# Cobot laser welding arm on a pedestal

**Who and why**
- Small metal shops weld short runs by hand with a laser gun, and skilled welders are scarce.
- They want a six-axis arm that works beside people, is taught by hand and carries the same kind of gun.
- They run it themselves and pay for every repair, so their own fitter must be able to do the work.

**Goals**
- 300 systems a year.
- Payload 5 kg at the tool face, gun and mounting included.
- Working radius 1,400 mm, from shoulder axis to last joint's axis.
- Every joint: at least 100°/s, and 140° each way with the gun fitted.
- Returns to a taught point within 0.1 mm.
- Filler wire meets the beam at the weld point and can be re-aimed.

**Safety**
- Stops on contact at 150 N on the gun, with nothing bent.
- Holds its pose when power fails.
- Safety functions to category 3, PL d.

**Place and size**
- Indoor workshop with dust and splashes: IP54.
- Floor area at most 500 x 500 mm, on concrete that may be drilled.
- Shoulder axis 650 to 850 mm above the floor.
- Arm and pedestal at most 75 kg.

**Must fit**
- Tool face ISO 9409-1-50-4-M6.
- Bought 1,500 W hand-held gun, grip 44 x 30 mm with 7 mm corners.
- Bought wire guide with M6 shank, for 0.8 to 1.6 mm wire.
- 38 mm umbilical (fibre, water, gas), pulling up to 30 N.
- 48 V DC, 2,000 W peak, and CAN from our cabinet.

**Repair**
- Drive electronics reachable with the arm standing.
- Any joint exchanged on site with hand tools.

**Cost**
- Works cost at most €11,000 without gun, laser and cabinet.

**Maker**
- Machine builder with turning, milling, sheet metal, welding, painting and assembly. Suppliers cast, forge, mould, extrude, grind, and make boards and drive parts.

## Design

## What the load asks of the shoulder

At full stretch the 5 kg can hang 1.44 m from the shoulder: 5 x 9.81 x 1.44 = 71 N m. The arm's own weight brings this to between 255 and 270 N m, depending on how the wrist stands, an estimate still to be tested. The umbilical's 30 N pull on the long stay adds 30 x 0.388 = 12 N m along the forearm, or 30 x 1.065 = 32 straight down: 267 to 302. The other cases are a brake stop, up to 650 N m in a large joint, and a 150 N knock at the weld point.

## Choosing the layout

| Question | Chosen | Loses, and why |
|---|---|---|
| Machine | Jointed arm on a column | Gantry: 1,400 mm to each side needs a 2.8 m beam, against 500 x 500 mm of floor |
| Wrist | Three equal joints, offset from each other | Nested wrist driven from the forearm: needs its own gears and shafts, all extra spares |
| Joint sizes | Two | Three: J3 could be a middle size, but that adds a casting, a mould and a set of spares |
| Umbilical | Outside, on stays | Inside: 38 mm does not pass even the large motor bearings' 35 mm bore |
| Links | Tubes bonded to collars | Long castings: a pattern for each length |

The links are 670 and 587 mm between axes. With the wrist's 143 mm offset they make 1,400 mm. The cost aim decides for two joint sizes.

## Six joints from two sizes

Each joint has a frameless motor, a strain wave gear, a crossed roller bearing and a brake round a hollow centre. The gear is coaxial, so a cable tube can run straight through.

With the gears' losses, large joints give 3.1 N m x 121 x 0.75 = 281 N m and small ones 0.75 x 101 x 0.7 = 53 N m; I rate them at 280 and 52. Drives limit the peaks to 450 and 107 N m. For J4 to J6 the whole 5 kg is taken out at the gun's clamp or beyond, which is harsher than the tool face.

| Axis | Holding torque needed | Rated |
|---|---|---|
| J1 | None from weight; acceleration only | 280 N m |
| J2 | 267 to 302 N m with the umbilical | 280 N m |
| J3 | Payload 38 N m; two wrist joints of about 2.7 kg at 0.6 m add 32; forearm on top | 280 N m |
| J4 | 5 kg at 0.51 m: 25 N m, plus wrist weight | 52 N m |
| J5 | 5 kg at 0.45 m: 22 N m | 52 N m |
| J6 | 5 kg at 0.15 m: 7 N m | 52 N m |

J3's 70 N m already rules out the small joint. The brakes hold 4 x 121 = 484 N m and 0.8 x 101 = 81 N m.

A 20-bit encoder reads each output's own angle, which the cable tube brings back. One count at 1,400 mm is 2π x 1,400 / 2²⁰ = 0.008 mm, well inside 0.1 mm.

The output flanges are 7075. In the large ones, eight M8 screws carry about 23 kN each, which puts 335 MPa under their heads; 6061 yields at 276.

## Keeping grease in and splashes out

Two lip seals and two O-rings close each gear. A third lip seal in the housing's mouth runs on the flange's hard anodised nose. Caps sit on foam gaskets, and rubber bands cover the seam screws.

## A pedestal that must be anchored

The floor plate is 430 mm square. Unanchored, 63 kg x 9.81 x 0.215 m resists only 133 N m, and the stretched arm would tip it. Four M16 anchors stand 366 mm apart. A column of 150 x 100 x 5 mm, with four gussets, puts the shoulder 740 mm above the floor.

## Holding the gun and its wire

An adapter turns the ISO pattern into eight M5 on a 74 mm circle. A 27 mm rod carries the clamp, whose V-channels grip the gun's rounded corners.

A 150 N knock at the weld point bends the root of the rod's half-round lap with 150 N x 0.263 m = 39 N m, or 84 MPa. At the first lap screw bending alone makes about 190 MPa, if the clamp takes no share. The wire guide's arm swings 4° each way and is locked by one screw on a toothed washer.

## Making 900 joints of each size a year

| Pieces | Material | Process, and what it asks |
|---|---|---|
| Pedestal | S235 | Laser cut, column bent, MIG welded; top plate ground after welding |
| Housings, elbow | A356 | Sand cast; bearing, gear and motor seats machined |
| Caps | PC-ABS V0 | Injection moulded; 2.4 mm wall, 1° draft |
| Output flanges | 7075-T6 | Turned, hard anodised |
| Motor shafts | 42CrMo4 | Turned, hardened, ground on seats and seal tracks |
| Foot, joint plates, heat sinks, cable tubes, collars, trim ring, tool body, adapter, extension | 6061-T6 | Turned, then drilled or milled where needed |
| Arm tubes | 6061-T6 | Tube with turned ends |
| Gun clamp, wire arm | 6061-T6 | Milled |
| Bands; gaskets | EPDM; foam | Cut from tube; die cut |
| Stays; stay foot | 42CrMo4; C45 | Cut from bar; turned from hexagon |
| Boards | FR4 | Etched and reflowed |

Cost decides the housing too. Milled from solid, a large one starts as a 126 x 161 x 164 mm block of 9 kg, more than the finished joint's estimated 7 kg. Gears, motors, brakes, encoders, bearings, seals, pipe clamps, gun and wire guide are bought.

## Cables through, hoses round

The harness runs from board to board through bores of 21 mm in the large joints and 13 mm in the small. Its power plugs measure 17.7 and 11.4 mm across corners, so finished leads pass. Where it passes through a joint, the harness is gripped at the output and twists inside the tube. The umbilical hangs from a short stay on the upper arm and a long one over the forearm, and comes off without opening a joint.

## Building and repairing it

1. Weld the pedestal, anchor it, and bolt on the foot.
2. Build each joint as a unit, set its zero with a gauge, and run it in.
3. Join the units upward from the foot, threading the harness. At each seam, pins go in first, then ten radial screws, then the band.
4. Plug in the boards and fit the caps.
5. Fit extension, gun and wire guide, then the umbilical.

Four screws free a cap, with the drive board directly below. A joint comes out at its seams.

## Check against the brief

| Target | Verdict |
|---|---|
| 300 a year | Not shown: the processes suit 1,800 joints a year, but hours and capacity must be worked out |
| 5 kg at 1,400 mm | Radius met; payload open: 267 to 302 of 280 N m. The wrist must get lighter and the umbilical be held nearer the shoulder, then be tested |
| 100°/s | Met: there no motor passes 2,020 rpm, and both sizes run 3,000 at rated torque. The joints are set to 120 to 180°/s |
| 140° each way with gun | Missed at the wrist. The bare joints turn 160 to 175°, but the umbilical has only about 60 mm of slack, so limits are set for each job. J1 to J3 with the umbilical are to be tested. Before release the hose and the wire conduit need a longer, guided loop between gun and long stay, enough for 140° each way at all three wrist joints; the model still lacks this loop |
| 0.1 mm return | To be tested |
| Taught by hand | To be tested; teach button and teaching pin are in the model |
| Wire aim | Met: at mid-swing the wire's line crosses the beam at the weld point, 145 mm from the nose plate; 4° each way |
| Stop at 150 N | To be tested; contact is sensed from motor current and encoders |
| Nothing bent at 150 N | To be tested; rod at about 190 of 276 MPa in bending, with 150 x 0.144 = 22 N m of twist still to be added. A knock on the wire guide can turn its arm, which needs a second locking screw |
| Holds pose without power | Met by brake torque: 484 against 302 N m at J2, 81 against 25 + 5.4 x 9.81 x 0.143 = 33 at J4; stopping to be tested |
| Category 3, PL d | To be tested; two channels are built in, firmware and validation remain |
| IP54 | To be tested |
| Floor area, shoulder height | Met: 430 x 430 of 500 x 500 mm; 740, within 650 to 850 mm |
| 75 kg | Met by estimate: 63 kg |
| Tool face, gun, wire guide | Met: four M6 on a 50 mm circle; channels cut for 44 x 30 mm with 7 mm corners; 6.6 mm hole for the M6 shank |
| Umbilical | 38 mm met; whether the rubber-lined clamps hold the stays upright at 30 N is to be tested |
| 48 V, 2,000 W, CAN | To be tested: the controller must keep the sum of all axes within 2,000 W |
| Boards reachable | Met: four screws and a cap |
| Joints exchanged on site | To be tested: the seam pins must be driven inward and picked out |
| €11,000 | Not costed; every piece must be priced before release. Two joint sizes, cast housings and bonded tubes serve it |

Trade-offs, and what stays open:
- J2's 280 N m is its gear's highest average torque. Long holding at full reach with full payload shortens its life.
- J3 needs 3,630 rpm at 180°/s, close to the motor's no-load 3,800, so little torque is left at that speed.
- Stators are bonded in. A burnt winding costs a housing as well.
- The rod's seat starts to lift at about 84 N m, and the 150 N knock alone makes 78. That leaves 6 N m for the weight of gun and hoses, with only the bond round the rod in reserve: work it out, or fit larger screws.
- A hand's full force bends the long stay or its clamp. Both must be made stronger, or get a link that gives way.

design.py (build123d, millimetres) builds the pieces and their assembly, and ends with product, the parts list, where each made piece names the folder of its shop programs. Its other words: bodies: what moves as one, the first standing still; joins: how the copies of a body hold; joints: a tree, each at 0 in the pose drawn; stops: copies that meet at the end of a range; couples: gears, screws, belts and cables; cables: drawn only; order: each copy with the way it comes from, and how far; show: about six seconds of the product at work; stands: false if it is held, hung or bolted down; mounted: what a wall, door or bench holds; yearly: how many are made in a year; spec: the ratings, loads, sizes and flows of such a product; drives: what moves each axis; tools: tool points with their payload. Part 1 of 4:

FILE: design.py
"""Six-axis collaborative arm, 5 kg at 1,400 mm, on a pedestal, with a fibre laser welding gun."""
from dataclasses import dataclass
from functools import cache
from math import atan2, cos, degrees, dist, hypot, radians, sin, sqrt, tan

from build123d import *


# ---------------------------------------------------------------- links and pose
UPPER_ARM, FOREARM = 670, 587
SWING, LEAN, BEND, NOD, YAW = 3, 34.7, 105.7, 45.5, 7  # J1 to J5 from the upright arm; J6 stands at 0
FOOT_TURN = -111

# ---------------------------------------------------------------- pedestal
PEDESTAL_HEIGHT = 562
FLOOR_SIZE, FLOOR_THICK, FLOOR_CORNER = 430, 8, 15
ANCHOR_PITCH, ANCHOR, ANCHOR_HOLE = 366, 16, 18
ANCHOR_WASHER, ANCHOR_SPRING = (17, 30, 3), (16.2, 27.4, 3.5)
ANCHOR_SEAT = FLOOR_THICK + ANCHOR_WASHER[2] + ANCHOR_SPRING[2]  # the anchors are drawn down to the floor only
TOP_SIZE, TOP_THICK, TOP_CORNER = 216, 11.5, 2  # plate of 12, ground flat after welding
TOP_VENT = 30
COLUMN_X, COLUMN_Y, COLUMN_CORNER = 150, 100, 10
COLUMN_WALL = 5  # two channels, welded toe to toe
COLUMN_LENGTH = PEDESTAL_HEIGHT - FLOOR_THICK - TOP_THICK
GUSSET_FOOT, GUSSET_HEIGHT, GUSSET_THICK, GUSSET_LAND, GUSSET_SNIPE = 100, 160, 6, 5, 10

# ---------------------------------------------------------------- foot
FOOT_R, FOOT_RIM, FOOT_NECK, FOOT_HEIGHT, FOOT_FLARE = 81, 26, 62, 69, 48
FOOT_BORE, FOOT_BORE_DEPTH = 58, 28
FOOT_CIRCLE, FOOT_BOLT, FOOT_SEAT = 70, (8, 30), 20
POCKET_R, POCKET_FLANK = 7.5, 52
FOOT_DOWEL, FOOT_DOWEL_SEAT, FOOT_DOWEL_DEPTH, FOOT_DOWEL_ANGLES = (8, 16), 7, 11, (45, 225)  # the first enters a hole, the second a slot
SOCKET_ANGLE, SOCKET_RISE, SOCKET_AT, SOCKET_THREAD, SOCKET_FACE = 61, 30, (65.5, 38), 20, 25

# ---------------------------------------------------------------- common to all joints
SLANT = 24  # of the seam between housing and cap
BLEND = 12
CORE_FILLET, SILL = 3, 3
LEAD = 0.5  # lead-in chamfer
SLIP, SPIGOT_PLAY, BOND = 0.015, 0.04, 0.04  # on the radius: a pilot's play (H7/g6), a spigot's (H7/f7), a bond line
DISC_PLAY = 0.1  # on each of the milled flats on which the brake disc slides
TIGHT, OVERSIZE, RUBBER_OVERSIZE, DOWEL_PLAY = 0.01, 0.04, 0.2, 0.01  # on the radius: bearing seats, seals and bushes, grommets, dowels
SEAM_ANGLES = [side * a for a in (22, 54, 86, 118, 150) for side in (1, -1)]  # five a side: they fit one way only
SEAM_SINK, SEAM_GAP, DOWEL_SLOT = 0.1, 0.3, 2  # a dowel's slot is this much longer than wide
BAND_GROOVE, BAND_THICK, BAND_STRETCH = 1, 2.5, 0.02  # the bands are drawn as cut; fitted, they are stretched to the groove's floor
RING_SCREWS = 8  # in the extension's flange
PLATE_THICK, BEARING_WIDTH, COLLAR, WAVE_THICK, SHIM, LIP = 4, 7, 2, 0.5, 0.5, 1.5
SEAL_WIDTH, SEAL_BOSS, NOSE_TRACK, NOSE_STEP = 4, 1.5, 6, 0.3  # lip seals and their ground tracks
CORD, FACE_GROOVE, PILOT_GROOVE = 1.5, (2, 1.1), (2, 1.15)  # an O-ring's cord; its grooves' width and depth
MOUTH_SEAL, MOUTH_SINK, LIP_BITE, NOSE_GAP = 3, 0.2, 0.4, 0.3  # the output flange's hard nose turns in a lip seal in the housing's mouth: its section, its lip as moulded
NOSE_LAND, NOSE_DROP, NOSE_RAMP = 3.2, 1, 30  # the mastering hole lies in a land below the seal's track; a ramp leads the lip up
REAR_RIM, REAR_SPIGOT, REAR_WEB, RIDGE, REAR_SCREW = 4, 2, 5, 3.5, (3, 10)
STATOR_KEY, KEY_PROUD, KEY_AT, KEYWAY = (3, 14), 1, 4, (3.1, 1.2)  # a spring pin, driven from the port, stands in the stator's keyway and clocks its leads
RING_THICK, RING_GAP, SET_SCREW, SET_ANGLE, BOARD_THICK = 3.5, 0.5, (2, 3), 270, 1.6
TUBE_STEP, TUBE_PRESS, TUBE_FLAT, TUBE_BEARING_WIDTH, GRIP_LENGTH = 0.5, 0.025, (3, 0.3), 4, 12
BRAKE_ANGLES, READER_ANGLES, READER_PILOT, READER_SCREW, READER_THREAD = (30, 150, 210, 330), (60, 180, 300), (4.5, 1), (3, 12), 8
SINK_THICK, SINK_BRIM, SINK_LIP, SINK_BOSS, SINK_SILL, SINK_ANGLES = 4, 6, 1, 7, 8, (24, 125, 180, 277)
SINK_SEAT = 8  # the heat sink's bosses are trimmed to this circle, so that they meet only the board's bare laminate
PAD_THICK, PAD_GAP, PAD_BACK, RELIEF_WIDTH, HEAD_SINK = 3, 2.4, 4, 10, 2  # the pad is squeezed by a fifth; the board's low parts and its pins, clipped to 1.4, lie in the same gap
PILLAR_FLATS, PILLAR, PILLAR_STUD, PILLAR_THREAD = 5.5, 6, 8, 4.5
MASTER_ANGLE, MASTER_HEAD = 33, (11, 3)  # the hole for the mastering pin; on J1 a black plug shuts it
MASTER_SCREW, MASTER_PIN = (3, 5), (2, 3)  # on the others a painted screw seats in a countersink that is gauged from the bore, its tip 1.4 off the flange
CAP_WALL, CAP_DRAFT, CAP_RECESS, CAP_BOSS, CAP_SCREW, BEAD = 2.4, 1, 6.4, 9.2, (3, 6), 1
BOSS_TAPER = tan(radians(2 * CAP_DRAFT))
GASKET_THICK, GASKET_GAP, GASKET_WIDTH = 2, 1.35, 3.5  # closed-cell EPDM foam, squeezed by a third
CAP_WASHER = (3.1, 6, 0.5)
PIN_BACK, MOTOR_HEADING, BRANCH_ANGLE, BRANCH_MOUTH, BRIDGE_MIDDLE = 2, 225, 259, 15.5, 7.5  # on the drive boards
SIGNAL_LEAD, SIGNAL_BEND, PANEL_WIRE, BEND_FACTOR, WINDOW_CORNER = 2, 8, 1.4, 3.3, 2.5

PITCH = {2: 0.4, 3: 0.5, 4: 0.7, 5: 0.8, 6: 1, 8: 1.25, 16: 2}
CLEAR = {3: 3.4, 4: 4.5, 5: 5.5, 6: 6.6, 8: 9}
TAP_DRILL = {3: 2.5, 4: 3.3, 5: 4.2, 6: 5, 8: 6.8}
HEAD = {3: 5.5, 4: 7, 5: 8.5, 6: 10, 8: 13, 16: 24}
KEY = {3: 2.5, 4: 3, 5: 4, 6: 5, 8: 6, 16: 14}
SUNK_HEAD = 2.24  # ISO 10642, times the thread
MASTER_RIM = SUNK_HEAD * MASTER_SCREW[0] / 2 + SEAM_SINK


@dataclass(frozen=True)
class Socket:
    """A right-angle board socket with its keyed plug in it, and its power pins. The lead leaves at x = 0."""

    piece: str
    length: float
    width: float
    height: float
    poles: int = 0
    pitch: float = 0
    hole: float = 0

    pins = property(lambda s: [(s.length - PIN_BACK, (k - (s.poles - 1) / 2) * s.pitch) for k in range(s.poles)])


XT60, XT30 = Socket("Harness socket", 32, 15.6, 8.4, 2, 7.2, 2.7), Socket("Wrist socket", 22.5, 10.2, 5.2, 2, 5, 1.9)  # XT60PW and XT30PW
MR60, MR30 = Socket("Motor socket", 32, 21, 8.4, 3, 6, 2.7), Socket("Wrist motor socket", 23.5, 12, 5.2, 3, 3.5, 1.9)  # MR60PW and MR30PW
BUS_SOCKET, ENCODER_SOCKET = Socket("Bus socket", 7.5, 11.3, 2), Socket("Encoder socket", 6.5, 13, 4.3)  # Pico-Lock 5 and Pico-Clasp 10
HEAT_SOCKET = Socket("Thermistor socket", 7, 5.8, 4.3)  # GH 2
BRAKE_SOCKET, SIGNAL_SOCKET = Socket("Brake socket", 6, 6, 4.5), Socket("Signal socket", 6, 10, 4.5)


@dataclass(frozen=True)
class Size:
    """One size of joint. z runs along its axis from the output (-) to the cap (+); the side port points along +x."""

    name: str
    radius: float
    face: float
    port: float
    top: float
    slant_z: float
    cap_edge: tuple
    bead: float
    seam: float
    bright: float
    pillar_r: float
    pillar_angles: tuple
    spigot_r: float
    spigot: float
    port_bore: float
    seam_screw: tuple
    seam_pin: tuple
    pin_angles: tuple
    master_turn: float
    nose_r: float
    mouth_seal: float
    upper_bore: float
    gear_r: float
    gear_front: float
    gear_back: float
    gear_circle: float
    gear_screw: tuple
    gear_screws: int
    race_r: float
    race_width: float
    cup_r: float
    cup_length: float
    cam_width: float
    pilot_r: float
    face_ring: float
    flange_circle: float
    flange_screw: tuple
    flange_thread: float
    stator_r: float
    rotor_r: float
    stack: float
    turns: float
    bearing_bore: float
    flats: float
    circlip: tuple
    shaft_bore: float
    tube_r: float
    tube_wall: float
    tube_bearing_r: float
    brake_r: float
    brake_length: float
    brake_screw: tuple
    ring_r: float
    sink_bore: float
    sink_screw: tuple
    board_r: float
    harness: float
    plug: Socket
    phase: float
    motor_plug: Socket
    lead_slot: tuple  # length and width: the motor's plug passes it
    signal_slot: tuple  # angle, length and width
    notch: tuple  # for the harness: from x outward, and from y to y
    tube_angles: tuple  # of the harness's power plug and its bus plug, on the way to the cable tube
    port_heading: float
    port_bus: tuple  # where the bus lead leaves the harness; its socket's mouth and heading
    brake_lead: tuple  # its angle on the brake, and its socket's heading
    encoder_lead: tuple
    bridge: tuple  # radius and angle of the three half bridges' middle, and their pitch
    pad: tuple
    ratio: int

    port_r = property(lambda s: s.radius - 1)
    flange_r = property(lambda s: s.radius - 1.5)
    seam_z = property(lambda s: s.face - s.seam)
    band = property(lambda s: s.seam - s.bright - SEAM_GAP)
    band_r = property(lambda s: s.flange_r - BAND_GROOVE)
    screw_z = property(lambda s: (s.bright + s.seam) / 2)
    cup_depth = property(lambda s: s.spigot + 0.5)
    cup_floor = property(lambda s: s.seam_z + s.cup_depth)
    plate_z = property(lambda s: s.gear_back + PLATE_THICK)
    stack_z = property(lambda s: s.plate_z + BEARING_WIDTH + COLLAR)
    stack_end = property(lambda s: s.stack_z + s.stack)
    step_r = property(lambda s: s.stator_r - 1)
    shoulder = property(lambda s: s.stack_end + REAR_SPIGOT + 1)
    web_z = property(lambda s: s.stack_end + s.turns + 1)
    brake_z = property(lambda s: s.web_z + REAR_WEB)
    rear_bearing_z = property(lambda s: s.brake_z - LIP - SHIM - WAVE_THICK - BEARING_WIDTH)
    ridge_z = property(lambda s: s.brake_z + RIDGE)
    body_r = property(lambda s: s.stator_r + 1)
    recess_r = property(lambda s: s.step_r - 1.5)
    brake_circle = property(lambda s: s.brake_r - 3.5)
    brake_end = property(lambda s: s.brake_z + s.brake_length)
    ring_z = property(lambda s: s.brake_end + RING_GAP)
    reader_z = property(lambda s: s.ring_z + RING_THICK + RING_GAP)
    output_ring_z = property(lambda s: s.reader_z + BOARD_THICK + RING_GAP)
    sink_z = property(lambda s: s.output_ring_z + RING_THICK + RING_GAP)
    sink_top = property(lambda s: s.sink_z + SINK_THICK)
    sink_circle = property(lambda s: (s.brake_r + s.sink_bore) / 2)
    tube_end = property(lambda s: s.sink_z + SINK_LIP + TUBE_BEARING_WIDTH + LEAD)
    tube_bore = property(lambda s: s.tube_r - s.tube_wall)
    cup_z = property(lambda s: s.gear_back - s.cup_length)
    pilot_end = property(lambda s: s.cup_z - 0.5)
    pocket_z = property(lambda s: s.pilot_end - SEAL_WIDTH)
    mouth_r = property(lambda s: s.nose_r + NOSE_GAP)
    mouth_seal_r = property(lambda s: s.nose_r + MOUTH_SEAL)
    mouth_floor = property(lambda s: s.face + MOUTH_SINK + s.mouth_seal)
    land_r = property(lambda s: s.nose_r - NOSE_DROP)
    pilot_groove_z = property(lambda s: s.gear_front + 0.75 + PILOT_GROOVE[0] / 2)
    master_z = property(lambda s: s.gear_front - NOSE_LAND / 2)
    journal_r = property(lambda s: s.bearing_bore / 2)
    bearing_r = property(lambda s: s.journal_r + 6)
    hub_r = property(lambda s: s.bearing_r + 3)
    lip_r = property(lambda s: s.journal_r + 3.5)
    drive_r = property(lambda s: s.journal_r - 0.5)
    seal_r = property(lambda s: s.drive_r + 3.5)
    seal_z = property(lambda s: s.gear_back - SEAL_BOSS)
    track_r = property(lambda s: s.shaft_bore + 1.5)
    pocket_r = property(lambda s: s.pilot_r - 2.5)
    rotor_seat_r = property(lambda s: s.journal_r + 1.5)
    ring_seat_r = property(lambda s: s.flats / 2 - 0.5)
    cam_z = property(lambda s: s.gear_back - 2 - s.cam_width)
    drive_z = property(lambda s: s.cam_z - s.circlip[1] - 2.5)
    shaft_z = property(lambda s: s.pocket_z + 0.5)
    board_z = property(lambda s: s.sink_top + PAD_GAP)
    board_top = property(lambda s: s.board_z + BOARD_THICK)
    boss_z = property(lambda s: s.board_top + PILLAR)
    phase_r = property(lambda s: s.brake_r + s.phase / 2 + 1.3)
    signal_r = property(lambda s: s.brake_r - 3)
    harness_r = property(lambda s: s.board_r - s.harness)
    harness_bend = property(lambda s: round(BEND_FACTOR * s.harness))


LARGE = Size(  # J1, J2, J3
    "Large", radius=63, face=-93, port=81, top=81, slant_z=43, cap_edge=(9, 8), bead=5, seam=16, bright=6,
    pillar_r=52, pillar_angles=(58, 112, 248, 302),
    spigot_r=54.5, spigot=17, port_bore=48, seam_screw=(4, 12), nose_r=57.5, mouth_seal=4, upper_bore=58.5,
    seam_pin=(5, 12), pin_angles=(38, 134, -134, -38), master_turn=180,
    gear_r=57, gear_front=-84, gear_back=-26, gear_circle=51.5, gear_screw=(5, 65), gear_screws=16,  # strain wave gear set size 32
    race_r=43, race_width=16, cup_r=40.6, cup_length=42, cam_width=14,
    pilot_r=21, face_ring=88, flange_circle=33, flange_screw=(8, 20), flange_thread=14.5,
    stator_r=47, rotor_r=29.5, stack=28, turns=6.5,  # frameless motor 94 x 28
    bearing_bore=35, flats=31, circlip=(32.3, 1.5), shaft_bore=13.5, tube_r=12.5, tube_wall=2, tube_bearing_r=16,  # bearings 6807 and 6705
    brake_r=38, brake_length=20, brake_screw=(3, 25), ring_r=27, sink_bore=45, sink_screw=(3, 35),
    board_r=57, harness=7, plug=XT60, phase=2.4, motor_plug=MR60, lead_slot=(24, 10.4), signal_slot=(), notch=(31.5, -13.5, 8.5),
    tube_angles=(42, 312), port_heading=220, port_bus=((46, 5.5), (44.5, 14), 100), brake_lead=(76, 25), encoder_lead=(0, 180),
    bridge=(36, 212, 9), pad=(18, 24), ratio=121)
SMALL = Size(  # J4, J5, J6
    "Small", radius=48, face=-65, port=67, top=60, slant_z=27, cap_edge=(6.5, 7), bead=4, seam=11, bright=3.3,
    pillar_r=39.5, pillar_angles=(27, 81, 207, 261),
    spigot_r=40, spigot=12, port_bore=35.5, seam_screw=(3, 10), nose_r=42.5, mouth_seal=3, upper_bore=44,
    seam_pin=(3, 10), pin_angles=(102, -102), master_turn=270,
    gear_r=42, gear_front=-58, gear_back=-22, gear_circle=38, gear_screw=(3, 45), gear_screws=16,  # strain wave gear set size 20
    race_r=31, race_width=10, cup_r=25.5, cup_length=29, cam_width=9,
    pilot_r=15.5, face_ring=60, flange_circle=23, flange_screw=(4, 10), flange_thread=6,
    stator_r=34, rotor_r=20.5, stack=14, turns=5,  # frameless motor 68 x 14
    bearing_bore=25, flats=22, circlip=(22.9, 1.2), shaft_bore=8.5, tube_r=7.5, tube_wall=1, tube_bearing_r=10.5,  # bearings 6805 and 6702
    brake_r=27, brake_length=14, brake_screw=(3, 18), ring_r=18.5, sink_bore=32.5, sink_screw=(3, 30),
    board_r=43.5, harness=4.5, plug=XT30, phase=1.6, motor_plug=MR30, lead_slot=(15, 7.2), signal_slot=(330, 14, 6), notch=(27, -5.5, 8.5),
    tube_angles=(291, 355), port_heading=147, port_bus=((36, 6.5), (23, 27), 143), brake_lead=(341, 335), encoder_lead=(319, 315),
    bridge=(23, 228, 6.8), pad=(16, 20), ratio=101)

# ---------------------------------------------------------------- arm tubes and elbow
UPPER_R, FORE_R = 44, 37
TUBE_WALL, COLLAR_PLUG, PLUG_WALL, TUBE_BOND = 3, 35, 3.5, 0.1
TUBE_SKIM, TUBE_PIN, TUBE_PIN_AT = 0.5, (4, 8), 17.5  # each end is turned true, and clocked on its far side by a solid grooved pin, which goes in wet with the epoxy and shuts its hole
UPPER_COLLAR, WRIST_COLLAR = (17, 35), (14, 23)  # where the cone begins and ends
ELBOW_REACH, ELBOW_MOUTH, ELBOW_MOUTH_R = 69, 81, 41
ELBOW_SOCKET = 26
ELBOW_ROWS = [  # circles from a point inside the bend to one outside, as (along the forearm, along J3)
    ((LARGE.port_r, ELBOW_REACH), (-LARGE.port_r, ELBOW_REACH)), ((62.5, 58), (-56, 29)), ((65, 50), (-34, -6)),
    ((69, 45), (0, -26)), ((74, 42), (38, -38)), ((ELBOW_MOUTH, ELBOW_MOUTH_R), (ELBOW_MOUTH, -ELBOW_MOUTH_R))]
ELBOW_HOLLOW = [((48, ELBOW_REACH), (-48, ELBOW_REACH)), ((49, 55), (-46, 31)), ((51, 44), (-28, -1)), ((53, 36), (3, -20)),
                ((54, 33), (30, -29)), ((55, 32), (55, -32))]
ELBOW_SOCKET_R = FORE_R - TUBE_SKIM + TUBE_BOND
ELBOW_BORE = [(ELBOW_SOCKET_R + LEAD, 0), (ELBOW_SOCKET_R, -LEAD), (ELBOW_SOCKET_R, -ELBOW_SOCKET)]
UPPER_TUBE = UPPER_ARM - 2 * (LARGE.port + UPPER_COLLAR[1])
FORE_TUBE = FOREARM - SMALL.port - WRIST_COLLAR[1] - ELBOW_MOUTH + ELBOW_SOCKET

# ---------------------------------------------------------------- tool module and extension
TOOL_R, TOOL_LENGTH = 47, 40
TOOL_FLOOR, ISO_THREAD = 15, 10  # the tool face's holes are blind, so that the module stays shut
ISO_CIRCLE, ISO_SCREW, ISO_RECESS, ISO_DOWEL = 25, (6, 16), (31.5, 6), (6, 12)  # ISO 9409-1-50-4-M6
BUTTON_AT, BUTTON_ANGLE, BUTTON_D, BUTTON_FACE = 18.5, -98, 12, 15
PORT_ANGLE, PORT_D, PORT_FACE = 172, 8, 11
TOOL_BOARD_R, TOOL_BOARD_CIRCLE, TOOL_BOARD_ANGLES, TOOL_BOARD_SCREW = 29, 25, (22, 112, 202, 292), (3, 5)
TOOL_PLUG_R, TOOL_HARNESS, TOOL_BUS = 24, ((9, 12.5), 185), ((16, -1), 195)  # the harness's two sockets: mouth and heading
ADAPTER_R, ADAPTER_THICK, ADAPTER_PILOT = 45.5, 8, 4
DISC_R, DISC_THICK, DISC_CIRCLE, DISC_SCREW, DISC_SINK = 44.5, 21, 37, (5, 20), 8.5
DISC_DOWEL_R, DISC_DOWEL_ANGLES = 30, (112.5, 292.5)
DISC_DOWELS, DOWEL_SEAT, DOWEL_DEPTH = (ISO_DOWEL, (5, 12)), 5.5, 7.5  # unequal, so that it fits one way; the thin one enters a slot
DOWEL_SINK = 3  # the dowels' holes are counterbored like the screws'
ROD_R = 13.5
ROD_SEAT, ROD_SCREW, ROD_SCREWS, ROD_CIRCLE, ROD_SINK = 8, (6, 20), 3, 7.5, 6.5  # the rod is bonded into its seat, and drawn home by screws
ROD_DOWEL, ROD_DOWEL_R = (5, 12), 9.5  # between two of the screws, it clocks the rod and takes its twist
CLAMP_AT, CLAMP_LENGTH, CLAMP_WIDTH, CLAMP_CHAMFER, CLAMP_CORNER = 275, 58, 83, 12, 8
CLAMP_BACK, CLAMP_COVER, CLAMP_CHANNEL, CLAMP_PITCH, CLAMP_SCREW, CLAMP_SINK = 22, 16, 8, 67, (6, 35), 6.5
CLAMP_THREAD, CHANNEL_RELIEF = 14, 0.5  # the channel's flanks stand at 45 degrees and bear on the grip's round corners
STOP_PIN, STOP_SEAT, STOP_AT, STOP_DEPTH = (4, 10), 6.5, 84, 3.5  # a dowel in the clamp enters a screw recess of the grip
LAP_LENGTH, LAP_PITCH, LAP_SCREW, LAP_SEAT = 49, 24, (6, 16), 7
LAP_DOWEL, LAP_DOWEL_PITCH, LAP_DOWEL_SIDE, LAP_DOWEL_SEAT, LAP_DOWEL_DEPTH = (4, 10), 36, 7, 5, 5.5  # two in the clamp; the first enters a hole of the rod, the second a slot
ROD_LENGTH = ROD_SEAT + CLAMP_AT - CLAMP_LENGTH / 2 + LAP_LENGTH

# ---------------------------------------------------------------- gun: x along the barrel from the nose plate, y toward the trigger
GUN_NOSE, GUN_SIDE, BARREL_ANGLE, HANDLE_ANGLE, HANDLE_ROOT = (417, 32), 29, 50.5, 120, -63
HANDLE_HEIGHT, HANDLE_WIDTH, HANDLE_END, TAIL_END, FIBRE_OFFSET, GUARD_END = 44, 30, 137, 172, 6, 268
GUN_ROWS = [(-12, -15, 22, 15.5, 5), (-26, -15.5, 22.5, 16, 6), (-40, -15.5, 25.5, 16, 7), (-54, -15, 30, 16, 8), (-68, -13.5, 33, 16, 9), (-82, -11, 33, 16, 10),
            (-96, -7, 31, 15.5, 11), (-110, -1.5, 28.5, 14, 11), (-124, 6, 26.5, 12, 8), (-136, 14, 25, 8, 5)]  # x, top, bottom, half width, corner
GRIP_SEAM, GRIP_FLARE, GRIP_ROUND = [(-45, 38), (-75, 18.5), (-145, 16)], (73, (47, 55)), 7
BEAM_R, MIRROR_AT, WINDOW_AT, LENS_AT, COLLIMATOR_AT = 8, -70, -24, -40, 118
NOSE_THICK = 12
NOZZLE_END, NOZZLE_BORE, WELD_POINT = 115, 2.5, 145
PIN_SHANK, PIN_RING, PIN_GROOVE = 12, (3, 1), (1.4, 0.85)  # the teaching pin's O-ring, and its groove's width and depth
WIRE_PIVOT, WIRE_KNEE, WIRE_LEG = (-5, 42), 37.5, 17.5
WIRE_ANGLE, WIRE_SWING = -30, 4  # the arm swings this far to each side; it stands in the middle, where the wire meets the beam at the weld point
ARM_WIDTH, ARM_THICK, ARM_LAP, ARM_TOE, ARM_SCREW, GUIDE_THREAD = 10, 12, 6, 7, (5, 12), 6
ARM_WASHER = (5.3, 10, 0.6)  # toothed, between the arm and its ear
ARM_SHOULDER = ARM_WIDTH / 2 * (1 + sin(radians(WIRE_SWING))) / cos(radians(WIRE_SWING))

# ---------------------------------------------------------------- umbilical and its supports
HOSE, CONDUIT, WATER, TIE, CUFF_THICK, CUFF_WIDTH = 38, 7, 6, 2.5, 1.5, 16
LINER_THICK, LINER_WIDTH, STRAP_WIDTH, EAR_AT, EAR_END, EAR_NUT = 2.5, 17, 14, 11, 18, 4
PIPE_CLAMP = {UPPER_R: (3, 8, 15.5), FORE_R: (3, 8, 6), HOSE / 2: (2, 4, 16.5)}  # the strap's thickness, the gap between the ears, the nut's length
PINCH_SCREW, HOSE_SCREW, STAY, STAY_THREAD, STAY_GRIP = (6, 20), (6, 12), 8, 25, 12
STAY_FOOT_FLATS, STAY_FOOT_HEX, STAY_FOOT_R, STAY_FOOT = 13, 11, 5.5, 17
STAY_STUD, STAY_RELIEF, STAY_SOCKET, STAY_BORE = 8, (6.2, 2), 14, 8.1  # the long stay is bonded into its foot, with no thread where it bends most
UPPER_CLAMP_AT, UPPER_STAY = 334, 177
FORE_CLAMP_AT, FORE_STAY = 395, 388


# ================================================================ helpers
def polar(radius, angle):
    return radius * cos(radians(angle)), radius * sin(radians(angle))


def spaced(count, start=0):
    return [start + 360 * k / count for k in range(count)]


def around(radius, angles, z=0):
    return [Pos(*polar(radius, a), z) for a in angles]


def radial(radius, angle, z):
    """A place on a cylinder, its z pointing outward."""
    return Rot(0, 0, angle) * Pos(radius, 0, z) * Rot(0, 90, 0)


FLIP = Rot(180, 0, 0)


def broken(profile):
    """A closed profile of (r, z) corners; a third number is that corner's chamfer."""
    points = []
    for k, (r, z, *chamfer_size) in enumerate(profile):
        for other in (profile[k - 1], profile[(k + 1) % len(profile)]) if chamfer_size else ():
            share = chamfer_size[0] / dist((r, z), other[:2])
            points.append((r + (other[0] - r) * share, z + (other[1] - z) * share))
        if not chamfer_size:
            points.append((r, z))
    return points


def section(profile, plane=Plane.XZ):
    with BuildSketch(plane) as sketch:
        with BuildLine():
            Polyline(broken(profile), close=True)
        make_face()
    return sketch.sketch


def turned(profile):
    with BuildPart() as part:
        revolve(section(profile), Axis.Z)
    return part.part


def sleeve(inner, outer, low, high):
    return [(inner, low), (outer, low), (outer, high), (inner, high)]


def bore(diameter, depth):
    """A plain hole from z = 0 down."""
    Cylinder(diameter / 2, depth, align=(Align.CENTER, Align.CENTER, Align.MAX), mode=Mode.SUBTRACT)


def tapped(thread, depth):
    """A blind tapped hole from z = 0 down, drilled three pitches deeper."""
    bore(thread, depth)
    bore(TAP_DRILL[thread], depth + 3 * PITCH[thread])


def countersunk(thread, depth, sink=0):
    """A clearance hole for an ISO 10642 screw whose head lies sink below z = 0."""
    rim, hole = SUNK_HEAD * thread / 2 + sink, CLEAR[thread] / 2
    add(turned([(0, -depth), (hole, -depth), (hole, hole - rim), (rim + 1, 1), (0, 1)]), mode=Mode.SUBTRACT)


def counterbored(thread, sink, depth):
    bore(HEAD[thread] + 1, sink)
    bore(CLEAR[thread], depth)


def slotted(width, depth):
    """A dowel's slot from z = 0 down, along x."""
    with BuildSketch() as slot:
        SlotCenterToCenter(DOWEL_SLOT, width)
    with BuildPart() as room:
        extrude(slot.sketch, -depth)
    return room.part


def groove(radius, size, z):
    """An O-ring's groove round a cylinder; size: its width and depth."""
    revolve(section(sleeve(radius - size[1], radius + 1, z - size[0] / 2, z + size[0] / 2)), Axis.Z, mode=Mode.SUBTRACT)


def prism(sketch_points, low, high, mode=Mode.ADD):
    extrude(section(sketch_points, Plane.XY.offset(low)), high - low, dir=(0, 0, 1), mode=mode)


def hexagon(flats, low, high, mode=Mode.ADD, sides=6):
    prism([polar(flats / 2 / cos(radians(180 / sides)), a) for a in spaced(sides)], low, high, mode)


def flatted(radius, flats, low):
    """The section of a shaft with two flats."""
    with BuildSketch(Plane.XY.offset(low)) as sketch:
        Circle(radius)
        Rectangle(2 * radius + 2, flats, mode=Mode.INTERSECT)
    return sketch.sketch


def slant_plane(s, lift=0):
    return Plane(origin=(0, 0, s.slant_z), x_dir=(cos(radians(SLANT)), 0, sin(radians(SLANT))),
                 z_dir=(-sin(radians(SLANT)), 0, cos(radians(SLANT)))).offset(lift)


def port_place(s):
    """The shoulder of the side port, its z along the spigot."""
    return Pos(s.port, 0, 0) * Rot(0, 90, 0)


def spigot_profile(s, z=0):
    """The outside of a spigot that stands on a shoulder at z, and its end."""
    return [(s.spigot_r - SPIGOT_PLAY, z), (s.spigot_r - SPIGOT_PLAY, z + s.spigot, 2 * LEAD), (s.port_bore, z + s.spigot)]


def spigot_holes(s, place):
    with Locations([place * radial(s.spigot_r, a, s.screw_z) for a in SEAM_ANGLES]):
        bore(s.seam_screw[0], s.spigot_r - s.port_bore + 1)
    with Locations([place * radial(s.spigot_r, a, s.screw_z) for a in s.pin_angles]):
        bore(s.seam_pin[0], s.spigot_r - s.port_bore + 1)


def band_seat(s, z):
    """The band's groove, and the holes of screws and pins that it covers."""
    revolve(section(sleeve(s.band_r, s.radius, z + s.bright, z + s.seam)), Axis.Z, mode=Mode.SUBTRACT)
    with Locations([radial(s.band_r, a, z + s.screw_z) for a in SEAM_ANGLES]):
        countersunk(s.seam_screw[0], s.band_r - s.spigot_r + 1, SEAM_SINK)
    with Locations([radial(s.band_r, a, z + s.screw_z) for a in s.pin_angles]):
        bore(s.seam_pin[0], s.band_r - s.spigot_r + 1)


# ================================================================ standard parts
def cap_screw(thread, length):
    with BuildPart() as screw:
        revolve(section([(0, -length), (thread / 2, -length, thread / 10), (thread / 2, 0), (HEAD[thread] / 2, 0),
                         (HEAD[thread] / 2, thread, thread / 10), (0, thread)]), Axis.Z)
        hexagon(KEY[thread], 0.45 * thread, thread, Mode.SUBTRACT)
    return screw.part


def sunk_screw(thread, length):
    rim = SUNK_HEAD * thread / 2
    with BuildPart() as screw:
        revolve(section([(0, -length), (thread / 2, -length, thread / 10), (thread / 2, thread / 2 - rim), (rim, 0), (0, 0)]), Axis.Z)
        hexagon(KEY[thread] * 0.8, -0.44 * thread, 0, Mode.SUBTRACT)
    return screw.part


def button_screw(thread, length):
    rim, height = {3: 2.85, 6: 5.25}[thread], 0.55 * thread
    with BuildPart() as screw:
        with BuildSketch(Plane.XZ):
            with BuildLine():
                Polyline((0.4 * rim, height), (0, height), (0, -length), (thread / 2, -length), (thread / 2, 0), (rim, 0), (rim, 0.15 * height))
                RadiusArc((rim, 0.15 * height), (0.4 * rim, height), -rim)
            make_face()
        revolve(axis=Axis.Z)
        hexagon(thread * 2 / 3, 0.35 * height, height, Mode.SUBTRACT)
    return screw.part


def set_screw(thread, length):
    with BuildPart() as screw:
        revolve(section([(0, -length), (thread / 2, -length, thread / 8), (thread / 2, 0), (0, 0)]), Axis.Z)
        hexagon(0.45 * thread, -0.4 * length, 0, Mode.SUBTRACT)
    return screw.part


def dowel(diameter, length):
    return turned([(0, 0), (diameter / 2, 0, LEAD), (diameter / 2, length, LEAD), (0, length)])


def spring_pin(diameter, length):  # ISO 8752, as it sits in its hole; from z = 0 down
    outer = diameter / 2 + 2 * TIGHT
    with BuildPart() as pin:
        revolve(section([(0.3 * diameter, -length), (outer, -length, diameter / 10), (outer, 0, diameter / 10), (0.3 * diameter, 0)]), Axis.Z)
        Box(diameter, diameter / 12, length, align=(Align.MIN, Align.CENTER, Align.MAX), rotation=(0, 0, 45), mode=Mode.SUBTRACT)
    return pin.part


def grooved_pin(diameter, length):  # ISO 8741; from z = 0 down. Its three swaged grooves are drawn as oversize
    outer = diameter / 2 + 2 * TIGHT
    return turned([(0, -length), (outer, -length, diameter / 10), (outer, 0, diameter / 20), (0, 0)])


def o_ring(bore_d, cord):
    with BuildPart() as ring:
        Torus((bore_d + cord) / 2, cord / 2)
    return ring.part


def washer(bore_d, outside, thick):
    return turned(sleeve(bore_d / 2, outside / 2, 0, thick))


def make_stay_nut():
    with BuildPart() as nut:
        hexagon(13, 0, 6.8)
        revolve(section([(STAY / 2, 0), (7.6, 0, 0.9), (7.6, 6.8, 0.9), (STAY / 2, 6.8)]), Axis.Z, mode=Mode.INTERSECT)
    return nut.part


def pillar():
    with BuildPart() as part:
        hexagon(PILLAR_FLATS, 0, PILLAR)
        Cylinder(1.5, PILLAR_STUD, align=(Align.CENTER, Align.CENTER, Align.MAX))
        with Locations((0, 0, PILLAR)):
            bore(3, PILLAR_THREAD)
    return part.part


# ================================================================ pedestal and foot
ANCHOR_SPOTS = [(x * ANCHOR_PITCH / 2, y * ANCHOR_PITCH / 2) for x in (-1, 1) for y in (-1, 1)]
FOOT_BOLT_ANGLES = spaced(4)
GUSSET_OUTLINE = [(GUSSET_SNIPE, 0), (GUSSET_FOOT, 0), (GUSSET_FOOT, GUSSET_LAND), (GUSSET_LAND, GUSSET_HEIGHT), (0, GUSSET_HEIGHT), (0, GUSSET_SNIPE)]
SOCKET_PLACE = Rot(0, 0, SOCKET_ANGLE) * Pos(SOCKET_AT[0], 0, SOCKET_AT[1]) * Rot(0, 90 - SOCKET_RISE, 0)


def make_floor_plate():
    with BuildPart() as plate:
        with BuildSketch():
            RectangleRounded(FLOOR_SIZE, FLOOR_SIZE, FLOOR_CORNER)
            with Locations(ANCHOR_SPOTS):
                Circle(ANCHOR_HOLE / 2, mode=Mode.SUBTRACT)
        extrude(amount=FLOOR_THICK)
    return plate.part


def make_top_plate():
    with BuildPart() as plate:
        with BuildSketch():
            RectangleRounded(TOP_SIZE, TOP_SIZE, TOP_CORNER)
            Circle(TOP_VENT / 2, mode=Mode.SUBTRACT)
        extrude(amount=TOP_THICK)
        with Locations(around(FOOT_CIRCLE, [a + FOOT_TURN for a in FOOT_BOLT_ANGLES], TOP_THICK)):
            bore(FOOT_BOLT[0], TOP_THICK)
        with Locations(around(FOOT_CIRCLE, [a + FOOT_TURN for a in FOOT_DOWEL_ANGLES], TOP_THICK)):
            bore(FOOT_DOWEL[0] + 2 * DOWEL_PLAY, FOOT_DOWEL_SEAT)
    return plate.part


def make_column():
    """One of the column's two channels."""
    with BuildPart() as column:
        with BuildSketch():
            RectangleRounded(COLUMN_X, COLUMN_Y, COLUMN_CORNER)
            RectangleRounded(COLUMN_X - 2 * COLUMN_WALL, COLUMN_Y - 2 * COLUMN_WALL, COLUMN_CORNER - COLUMN_WALL, mode=Mode.SUBTRACT)
            split(bisect_by=Plane.YZ, keep=Keep.TOP)
        extrude(amount=COLUMN_LENGTH)
    return column.part


def make_gusset():
    with BuildPart() as gusset:
        prism(GUSSET_OUTLINE, 0, GUSSET_THICK)
    return gusset.part


FOOT_PROFILE = [  # the flare from the rim to the neck is an arc
    (LARGE.radius, FOOT_NECK), (LARGE.radius, FOOT_HEIGHT, LEAD), *spigot_profile(LARGE, FOOT_HEIGHT), (LARGE.port_bore, FOOT_NECK - 8),
    (FOOT_BORE, FOOT_BORE_DEPTH), (FOOT_BORE, 0, LEAD), (FOOT_R, 0, 2 * LEAD), (FOOT_R, FOOT_RIM)]


def pocket_outline():
    """A bolt pocket of the foot: round at the bolt, opening toward the rim."""
    root = [(FOOT_CIRCLE - POCKET_R * sin(radians(POCKET_FLANK)), side * POCKET_R * cos(radians(POCKET_FLANK))) for side in (1, -1)]
    mouth = [(x + polar(40, POCKET_FLANK)[0], y + side * polar(40, POCKET_FLANK)[1]) for (x, y), side in zip(root, (1, -1))]
    return root, mouth


def make_foot():
    root, mouth = pocket_outline()
    with BuildPart() as foot:
        with BuildSketch(Plane.XZ):
            with BuildLine():
                Polyline(broken(FOOT_PROFILE))
                RadiusArc(FOOT_PROFILE[-1], FOOT_PROFILE[0], FOOT_FLARE)
            make_face()
        revolve(axis=Axis.Z)
        with BuildSketch(*[Plane.XY.offset(FOOT_SEAT).rotated((0, 0, a)) for a in FOOT_BOLT_ANGLES]):
            with BuildLine():
                Polyline(root[0], *mouth, root[1])
                ThreePointArc(root[1], (FOOT_CIRCLE - POCKET_R, 0), root[0])
            make_face()
        extrude(amount=FOOT_HEIGHT, mode=Mode.SUBTRACT)
        with Locations(around(FOOT_CIRCLE, FOOT_BOLT_ANGLES, FOOT_SEAT)):
            bore(CLEAR[FOOT_BOLT[0]], FOOT_SEAT)
        hole, slot = (Rot(0, 0, a) * Pos(FOOT_CIRCLE, 0, 0) * FLIP for a in FOOT_DOWEL_ANGLES)
        with Locations(hole):
            bore(FOOT_DOWEL[0] + 2 * DOWEL_PLAY, FOOT_DOWEL_DEPTH)
        with Locations(slot):
            add(slotted(FOOT_DOWEL[0] + 2 * DOWEL_PLAY, FOOT_DOWEL_DEPTH), mode=Mode.SUBTRACT)
        with Locations(SOCKET_PLACE):
            bore(SOCKET_THREAD, 24)
        with Locations(SOCKET_PLACE * FLIP):
            bore(SOCKET_FACE, 12)
        spigot_holes(LARGE, Pos(0, 0, FOOT_HEIGHT))
    return foot.part


def panel_socket(thread, flange, height, depth):
    """A round socket or switch that screws into a wall, its flange on z = 0."""
    return [(0, -depth), (thread / 2, -depth, LEAD), (thread / 2, 0), (flange / 2, 0), (flange / 2, height, LEAD), (thread / 2 - 1, height),
            (thread / 2 - 1, height - 1), (0, height - 1)]


def make_base_socket():
    return turned(panel_socket(SOCKET_THREAD, SOCKET_FACE - 1, 7, 14))


# ================================================================ joint: made pieces
def barrel(s, low, high, port_end):
    """The outside of a housing: barrel and port, blended."""
    with BuildPart() as body:
        with Locations((0, 0, low)):
            Cylinder(s.radius, high - low, rotation=(0, 0, 180), align=(Align.CENTER, Align.CENTER, Align.MIN))
        with BuildSketch(Plane.YZ):
            Circle(s.port_r)
        extrude(amount=port_end)
        fillet([e for e in body.edges() if e.geom_type not in (GeomType.LINE, GeomType.CIRCLE)], BLEND)
    return body.part


def port_hollow(s, length):
    """The room in the port, which opens into the barrel above the motor."""
    with BuildPart() as hollow:
        with BuildSketch(Plane.YZ):
            Circle(s.port_bore)
        extrude(amount=length)
        Cylinder(s.radius, 2 * s.radius, rotation=(0, 0, 180), mode=Mode.SUBTRACT)
        fillet([e for e in hollow.edges() if e.geom_type not in (GeomType.LINE, GeomType.CIRCLE)], CORE_FILLET)
        with BuildSketch(Plane.YZ):
            Circle(s.port_bore)
            with Locations((0, s.shoulder + SILL)):
                Rectangle(2 * s.radius, s.radius, align=(Align.CENTER, Align.MIN), mode=Mode.INTERSECT)
        extrude(amount=s.port)
    return hollow.part


def housing_bores(s):
    """From the output end: seal's seat, mouth, gear seat, stator seat, seat of the rear plate, room under the cap."""
    return [(s.mouth_seal_r + 0.3, s.face), (s.mouth_seal_r, s.face + LEAD), (s.mouth_seal_r, s.mouth_floor), (s.mouth_r, s.mouth_floor),
            (s.mouth_r, s.gear_front + 1), (s.gear_r + SLIP, s.gear_front + 1, LEAD),
            (s.gear_r + SLIP, s.plate_z), (s.stator_r + BOND, s.plate_z, LEAD), (s.stator_r + BOND, s.stack_end), (s.step_r, s.stack_end),
            (s.step_r, s.shoulder, LEAD), (s.upper_bore, s.shoulder), (s.upper_bore, s.top)]


def gear_thread(s):
    return s.gear_front + 1 + s.gear_screw[0] + 0.5 - s.plate_z + s.gear_screw[1] + 2


def master_place(s):
    """A gauge screwed in here drops its tip into a hole of the output flange, at a known angle of the joint."""
    return radial(s.radius, MASTER_ANGLE, s.master_z)


def key_place(s):
    """Where the hole of the stator's key begins, on the floor of the port."""
    return radial(s.radius, 0, s.stack_end - KEY_AT)


def housing(s):
    with BuildPart() as part:
        add(barrel(s, s.face, s.top + BLEND, s.port))
        split(bisect_by=slant_plane(s), keep=Keep.BOTTOM)
        with Locations(port_place(s)):
            add(turned([*spigot_profile(s), (s.port_bore, 0)]))
        add(port_hollow(s, s.port + s.spigot), mode=Mode.SUBTRACT)
        revolve(section([(0, s.face), *housing_bores(s), (0, s.top)]), Axis.Z, mode=Mode.SUBTRACT)
        with Locations([place * FLIP for place in around(s.gear_circle, spaced(s.gear_screws), s.plate_z)]):
            tapped(s.gear_screw[0], gear_thread(s))
        with Locations(around(s.pillar_r, s.pillar_angles, s.shoulder)):
            tapped(REAR_SCREW[0], REAR_SCREW[1] - REAR_RIM + 2)
        with Locations(master_place(s)):
            bore(MASTER_SCREW[0], s.radius - s.mouth_r + 1)
            add(turned([(0, -MASTER_RIM), (MASTER_RIM + 1, 1), (0, 1)]), mode=Mode.SUBTRACT)
        with Locations(key_place(s)):
            bore(STATOR_KEY[0], s.radius - s.stator_r + 1)
        spigot_holes(s, port_place(s))
    return part.part


def make_large_housing():
    return housing(LARGE)


def make_small_housing():
    return housing(SMALL)


def cap_cone(s, grow, drop=0):
    """The cap's side, edge and top: grown on the radius, and sunk by a wall's thickness."""
    low = s.slant_z - (s.radius + 2) * tan(radians(SLANT))
    knee = s.top - s.cap_edge[1]
    side = s.radius - (knee - low) * tan(radians(CAP_DRAFT))
    slope = s.cap_edge[1] / s.cap_edge[0]
    sink = drop * hypot(1, slope)
    return [(0, low), (s.radius + grow, low), (side + grow, knee - sink - grow * slope),
            (side - s.cap_edge[0] - (sink - drop) / slope, s.top - drop), (0, s.top - drop)]


def cap_section(s, grow, drop, radius):
    with BuildSketch(Plane.YZ) as sketch:
        Polygon(*cap_cone(s, grow, drop), align=None)
        fillet([v for v in sketch.vertices() if v.X > 0 and v.Y > s.slant_z], radius)
    return sketch.sketch

def cap_outside(s):
    """The solid cap, with the bead along its slanted rim."""
    (_, low), foot, (side, knee) = cap_cone(s, 0)[:3]
    with BuildPart() as above_bead:
        revolve(section([foot, (s.radius + 3, low), (s.radius + 3, s.top), (side - (s.top - knee) * tan(radians(CAP_DRAFT)), s.top)], Plane.YZ), Axis.Z)
        split(bisect_by=slant_plane(s, GASKET_GAP + s.bead), keep=Keep.TOP)
    with BuildPart() as outside:
        revolve(section(cap_cone(s, BEAD), Plane.YZ), Axis.Z)
        add(above_bead.part, mode=Mode.SUBTRACT)
    return outside.part


def cap_room(s):
    """The inside of the cap, less its four bosses."""
    boss = turned([(0, s.boss_z), (CAP_BOSS / 2, s.boss_z), (CAP_BOSS / 2 + (s.top - s.boss_z) * BOSS_TAPER, s.top), (0, s.top)])
    with BuildPart() as room:
        revolve(cap_section(s, -CAP_WALL, CAP_WALL, CAP_WALL / 2), Axis.Z)
        with Locations(around(s.pillar_r, s.pillar_angles)):
            add(boss, mode=Mode.SUBTRACT)
    return room.part


def cap_recess(s):
    seat = s.boss_z + CAP_WALL
    return turned([(0, s.boss_z), (CLEAR[3] / 2, s.boss_z), (CLEAR[3] / 2, seat), (CAP_RECESS / 2, seat),
                   (CAP_RECESS / 2 + (s.top + 1 - seat) * BOSS_TAPER, s.top + 1), (0, s.top + 1)])


def cap(s):
    with BuildPart() as part:
        add(cap_outside(s))
        add(cap_room(s), mode=Mode.SUBTRACT)
        split(bisect_by=slant_plane(s, GASKET_GAP), keep=Keep.TOP)
        with Locations(around(s.pillar_r, s.pillar_angles)):
            add(cap_recess(s), mode=Mode.SUBTRACT)
    return part.part


def make_large_cap():
    return cap(LARGE)


def make_small_cap():
    return cap(SMALL)


def gasket_axes(s):
    return [(r / cos(radians(SLANT)), r) for r in (s.radius + 0.5, s.radius + 0.5 - GASKET_WIDTH)]


def gasket(s):
    outer, inner = gasket_axes(s)
    with BuildPart() as part:
        with BuildSketch():
            Ellipse(*outer)
            Ellipse(*inner, mode=Mode.SUBTRACT)
        extrude(amount=GASKET_THICK)
    return part.part


def make_large_gasket():
    return gasket(LARGE)


def make_small_gasket():
    return gasket(SMALL)


def flange_profile(s):
    """Hard anodised, but for the fits and the bright rim; the seal's track is polished to Ra 0.3."""
    band_end, land = s.face - SEAM_GAP, s.gear_front - NOSE_LAND
    return [(s.tube_r, s.cup_floor), (s.spigot_r, s.cup_floor), (s.spigot_r, s.seam_z, LEAD), (s.flange_r, s.seam_z, LEAD),
            (s.flange_r, band_end), (s.nose_r, band_end), (s.nose_r, land - NOSE_DROP / tan(radians(NOSE_RAMP))), (s.land_r, land), (s.land_r, s.gear_front, 0.3),
            (s.pilot_r - SLIP, s.gear_front), (s.pilot_r - SLIP, s.pilot_end, LEAD), (s.pocket_r, s.pilot_end, LEAD), (s.pocket_r, s.pocket_z), (s.tube_r, s.pocket_z, 0.2)]


def master_hole(s):
    """Place, diameter and depth of the hole for the mastering pin."""
    return radial(s.land_r, MASTER_ANGLE + s.master_turn, s.master_z), *MASTER_PIN


def flange(s):
    place, diameter, depth = master_hole(s)
    with BuildPart() as part:
        revolve(section(flange_profile(s)), Axis.Z)
        groove(s.pilot_r, PILOT_GROOVE, s.pilot_groove_z)
        with Locations(around(s.flange_circle, spaced(RING_SCREWS), s.gear_front)):
            bore(CLEAR[s.flange_screw[0]], s.gear_front - s.cup_floor)
        with Locations(place):
            bore(diameter, depth)
        band_seat(s, s.seam_z)
    return part.part


def make_large_flange():
    return flange(LARGE)


def make_small_flange():
    return flange(SMALL)


def band_bore(s):
    return round(2 * s.band_r * (1 - BAND_STRETCH))


def make_large_band():
    return washer(band_bore(LARGE), band_bore(LARGE) + 2 * BAND_THICK, LARGE.band)


def make_small_band():
    return washer(band_bore(SMALL), band_bore(SMALL) + 2 * BAND_THICK, SMALL.band)


def cable_tube_profile(s):
    """Pressed into the flange up to one shoulder; the output's encoder ring stands on the other, and a ball bearing carries that end."""
    pressed, body, seat = s.tube_r + TUBE_PRESS, s.tube_r + TUBE_STEP, s.tube_r + TIGHT / 2
    return [(s.tube_bore, s.cup_floor), (pressed, s.cup_floor, LEAD), (pressed, s.pocket_z), (body, s.pocket_z), (body, s.output_ring_z),
            (seat, s.output_ring_z), (seat, s.tube_end, LEAD), (s.tube_bore, s.tube_end)]


def cable_tube(s):
    with BuildPart() as part:
        revolve(section(cable_tube_profile(s)), Axis.Z)
        with Locations(radial(s.tube_r - TUBE_FLAT[1], SET_ANGLE, s.output_ring_z + RING_THICK / 2)):
            Box(TUBE_FLAT[0], s.tube_r, 1, align=(Align.CENTER, Align.CENTER, Align.MIN), mode=Mode.SUBTRACT)
    return part.part


def make_large_cable_tube():
    return cable_tube(LARGE)


def make_small_cable_tube():
    return cable_tube(SMALL)


def journals(s):
    """From and to of the motor shaft's two bearing seats."""
    return (s.seal_z + SEAL_WIDTH, s.stack_z - COLLAR), (s.rear_bearing_z, s.rear_bearing_z + BEARING_WIDTH + 1)


def shaft_profile(s, stock=0):
    """The nose reaches through the gear's cup into the flange's seal; the front seal runs on the gear's seat, which the front bearing passes with play."""
    (front, collar), (rear, rear_end) = journals(s)
    journal, end = s.journal_r + TIGHT / 2 + stock, s.ring_z + RING_THICK
    drive, seat, ring = s.drive_r - SLIP, s.rotor_seat_r - BOND, s.ring_seat_r - SLIP
    nose, track_end = s.track_r + NOSE_STEP, s.shaft_z + NOSE_TRACK
    return [(s.shaft_bore, s.shaft_z, LEAD), (s.track_r + stock, s.shaft_z, 0.8 + stock), (s.track_r + stock, track_end + 2 * stock), (nose, track_end + 2 * NOSE_STEP),
            (nose, s.drive_z), (drive + stock, s.drive_z, LEAD + stock), (drive + stock, front + 2 * stock), (journal, front + 1 + 2 * stock), (journal, collar),
            (s.journal_r + 3, collar), (s.journal_r + 3, s.stack_z), (seat, s.stack_z), (seat, rear, 0.3), (journal, rear),
            (journal, rear_end - 0.8 - 1.6 * stock), (drive, rear_end), (drive, s.ring_z, LEAD), (ring, s.ring_z), (ring, end, 0.3), (s.shaft_bore, end, 0.3)]


def shaft_flats(s):
    """From, to and distance from the axis of the ground flats that drive the wave generator, and of those that drive the brake disc."""
    return (s.drive_z, s.cam_z + s.cam_width, s.flats / 2 - SLIP), (s.brake_z + 1, s.ring_z, s.flats / 2 - DISC_PLAY)


def circlip_groove(s):  # DIN 471
    """Root radius, from and to."""
    return s.circlip[0] / 2, s.cam_z - s.circlip[1] - 0.1, s.cam_z


def shaft(s):
    with BuildPart() as part:
        revolve(section(shaft_profile(s)), Axis.Z)
        root, low, high = circlip_groove(s)
        revolve(section(sleeve(root, s.journal_r, low, high)), Axis.Z, mode=Mode.SUBTRACT)
        for low, high, flat in shaft_flats(s):
            with Locations([(0, side * (flat + 2), (low + high) / 2) for side in (1, -1)]):
                Box(s.bearing_bore, 4, high - low, mode=Mode.SUBTRACT)
    return part.part


def make_large_shaft():
    return shaft(LARGE)


def make_small_shaft():
    return shaft(SMALL)


def front_plate_profile(s):
    """A web parts the seal's pocket from the bearing, and touches only its outer ring."""
    end, boss, web, floor = s.plate_z + BEARING_WIDTH, s.seal_r + 2.5, s.seal_r - 0.8, s.seal_z + SEAL_WIDTH
    return [(s.seal_r, s.seal_z, LEAD), (boss, s.seal_z, LEAD), (boss, s.gear_back), (s.gear_r, s.gear_back, LEAD), (s.gear_r, s.plate_z, LEAD),
            (s.hub_r, s.plate_z), (s.hub_r, end, LEAD), (s.bearing_r + TIGHT, end, LEAD), (s.bearing_r + TIGHT, s.plate_z), (web, s.plate_z),
            (web, floor), (s.seal_r, floor)]


def front_plate(s):
    middle, (width, depth) = (s.face_ring + CORD) / 2, FACE_GROOVE
    with BuildPart() as part:
        revolve(section(front_plate_profile(s)), Axis.Z)
        revolve(section(sleeve(middle - width / 2, middle + width / 2, s.gear_back, s.gear_back + depth)), Axis.Z, mode=Mode.SUBTRACT)
        with Locations(around(s.gear_circle, spaced(s.gear_screws), s.plate_z)):
            bore(CLEAR[s.gear_screw[0]], PLATE_THICK)
    return part.part


def make_large_front_plate():
    return front_plate(LARGE)


def make_small_front_plate():
    return front_plate(SMALL)


def lead_slot(s):
    """Place, length and width of the slot through which the motor's leads pass rear plate, heat sink and board with their plugs on."""
    length, width = s.lead_slot
    return Pos(0, s.phase_r + s.phase / 2 + 1 - width / 2), length, width


def cut_windows(windows, top, depth):
    with BuildSketch(Plane.XY.offset(top)) as sketch:
        for place, length, width in windows:
            with Locations(place):
                RectangleRounded(length, width, WINDOW_CORNER)
    extrude(sketch.sketch, -depth, mode=Mode.SUBTRACT)


def rear_plate_profile(s):
    """The ridge centres the brake on its inside and the heat sink on its outside."""
    rim, tip = s.upper_bore - 0.5, s.shoulder - REAR_SPIGOT
    return [(s.recess_r, tip), (s.step_r - SLIP, tip, LEAD), (s.step_r - SLIP, s.shoulder), (rim, s.shoulder, LEAD), (rim, s.shoulder + REAR_RIM, LEAD),
            (s.body_r, s.shoulder + REAR_RIM), (s.body_r, s.brake_z), (s.sink_bore - SPIGOT_PLAY, s.brake_z), (s.sink_bore - SPIGOT_PLAY, s.ridge_z, 0.3),
            (s.brake_r + SLIP, s.ridge_z, 0.3), (s.brake_r + SLIP, s.brake_z), (s.lip_r, s.brake_z), (s.lip_r, s.brake_z - LIP),
            (s.bearing_r + TIGHT, s.brake_z - LIP), (s.bearing_r + TIGHT, s.rear_bearing_z, LEAD), (s.recess_r, s.rear_bearing_z)]


def rear_plate(s):
    with BuildPart() as part:
        revolve(section(rear_plate_profile(s)), Axis.Z)
        revolve(section(sleeve(s.hub_r, s.recess_r, s.rear_bearing_z, s.web_z)), Axis.Z, mode=Mode.SUBTRACT)  # room for the winding
        with Locations(around(s.pillar_r, s.pillar_angles, s.shoulder + REAR_RIM)):
            bore(CLEAR[REAR_SCREW[0]], REAR_RIM)
        with Locations(around(s.brake_circle, BRAKE_ANGLES, s.brake_z)):
            bore(s.brake_screw[0], REAR_WEB)
        with Locations(around(s.sink_circle, SINK_ANGLES, s.ridge_z)):
            bore(s.sink_screw[0], RIDGE + REAR_WEB)
        cut_windows([lead_slot(s)], s.ridge_z, RIDGE + REAR_WEB)
    return part.part


def make_large_rear_plate():
    return rear_plate(LARGE)


def make_small_rear_plate():
    return rear_plate(SMALL)


def lead_windows(s):
    """The slots for the leads of motor, brake and encoders. In the large joint these share the motor's slot and the harness's notch."""
    if not s.signal_slot:
        return [lead_slot(s)]
    angle, length, width = s.signal_slot
    return [lead_slot(s), (Pos(*polar(s.signal_r + 1, angle)) * Rot(0, 0, angle + 90), length, width)]


def harness_notch(s):
    inner, low, high = s.notch
    return Pos(s.board_r, (low + high) / 2), 2 * (s.board_r - inner), high - low


def heat_sink_profile(s):
    """A cup over brake and encoders. It leads the bridges' heat to the rear plate, and carries the board and the cable tube's bearing."""
    brim, seat, lip = s.board_r - 0.5, s.tube_bearing_r - TIGHT / 2, s.tube_bearing_r - SINK_LIP
    rim = s.pillar_r - SINK_BOSS / 2
    return [(s.sink_bore, s.brake_z, LEAD), (s.body_r, s.brake_z), (s.body_r, s.sink_top - SINK_BRIM), (brim, s.sink_top - SINK_BRIM, LEAD), (brim, s.board_z),
            (rim, s.board_z), (rim, s.sink_top), (seat, s.sink_top, 0.3), (seat, s.sink_z + SINK_LIP), (lip, s.sink_z + SINK_LIP), (lip, s.sink_z), (s.sink_bore, s.sink_z)]


def sink_reliefs(s):
    """Radius, first angle and sweep of the cuts that leave four bosses of the heat sink's rim."""
    radius, angles = s.pillar_r + 0.5, (*s.pillar_angles, s.pillar_angles[0] + 360)
    margin = degrees((SINK_BOSS + RELIEF_WIDTH) / 2 / radius)
    return [(radius, a + margin, b - a - 2 * margin) for a, b in zip(angles, angles[1:])]


def heat_sink(s):
    notch, length, width = harness_notch(s)
    with BuildPart() as part:
        revolve(section(heat_sink_profile(s)), Axis.Z)
        with BuildSketch(Plane.XY.offset(s.sink_top)):
            for radius, start, sweep in sink_reliefs(s):
                with BuildLine(mode=Mode.PRIVATE) as way:
                    CenterArc((0, 0), radius, start, sweep)
                SlotArc(way.wire(), RELIEF_WIDTH)
        extrude(amount=PAD_GAP, mode=Mode.SUBTRACT)
        with BuildSketch(Plane.XY.offset(s.sink_top)):
            with Locations(around(s.pillar_r, s.pillar_angles)):
                Circle(SINK_SEAT / 2 + RELIEF_WIDTH)
                Circle(SINK_SEAT / 2, mode=Mode.SUBTRACT)
        extrude(amount=PAD_GAP, mode=Mode.SUBTRACT)
        cut_windows(lead_windows(s), s.sink_top, SINK_THICK + LEAD)
        with BuildSketch(Plane.XY.offset(s.sink_top)):
            with Locations(notch):
                RectangleRounded(length, width, RELIEF_WIDTH / 2)
        extrude(amount=s.brake_z + SINK_SILL - s.sink_top, mode=Mode.SUBTRACT)
        with Locations(around(s.sink_circle, SINK_ANGLES, s.sink_top)):
            bore(HEAD[s.sink_screw[0]] + 0.5, HEAD_SINK)
            bore(CLEAR[s.sink_screw[0]], SINK_THICK)
        with Locations(around(s.pillar_r, s.pillar_angles, s.board_z)):
            bore(3, PAD_GAP + SINK_BRIM)
    return part.part


def make_large_heat_sink():
    return heat_sink(LARGE)


def make_small_heat_sink():
    return heat_sink(SMALL)


def headed(spot, heading):
    return Pos(*spot) * Rot(0, 0, heading)


def phase_bend(s):
    return round(BEND_FACTOR * s.phase + 0.5)


def phase_spots(s):
    """Where the motor's three wires leave the winding, each in line with its pole of the plug; and where its thermistor's lead does."""
    pitch = s.motor_plug.pitch / abs(sin(radians(MOTOR_HEADING)))
    return [(k * pitch, s.phase_r) for k in (-1, 0, 1, -0.5)]
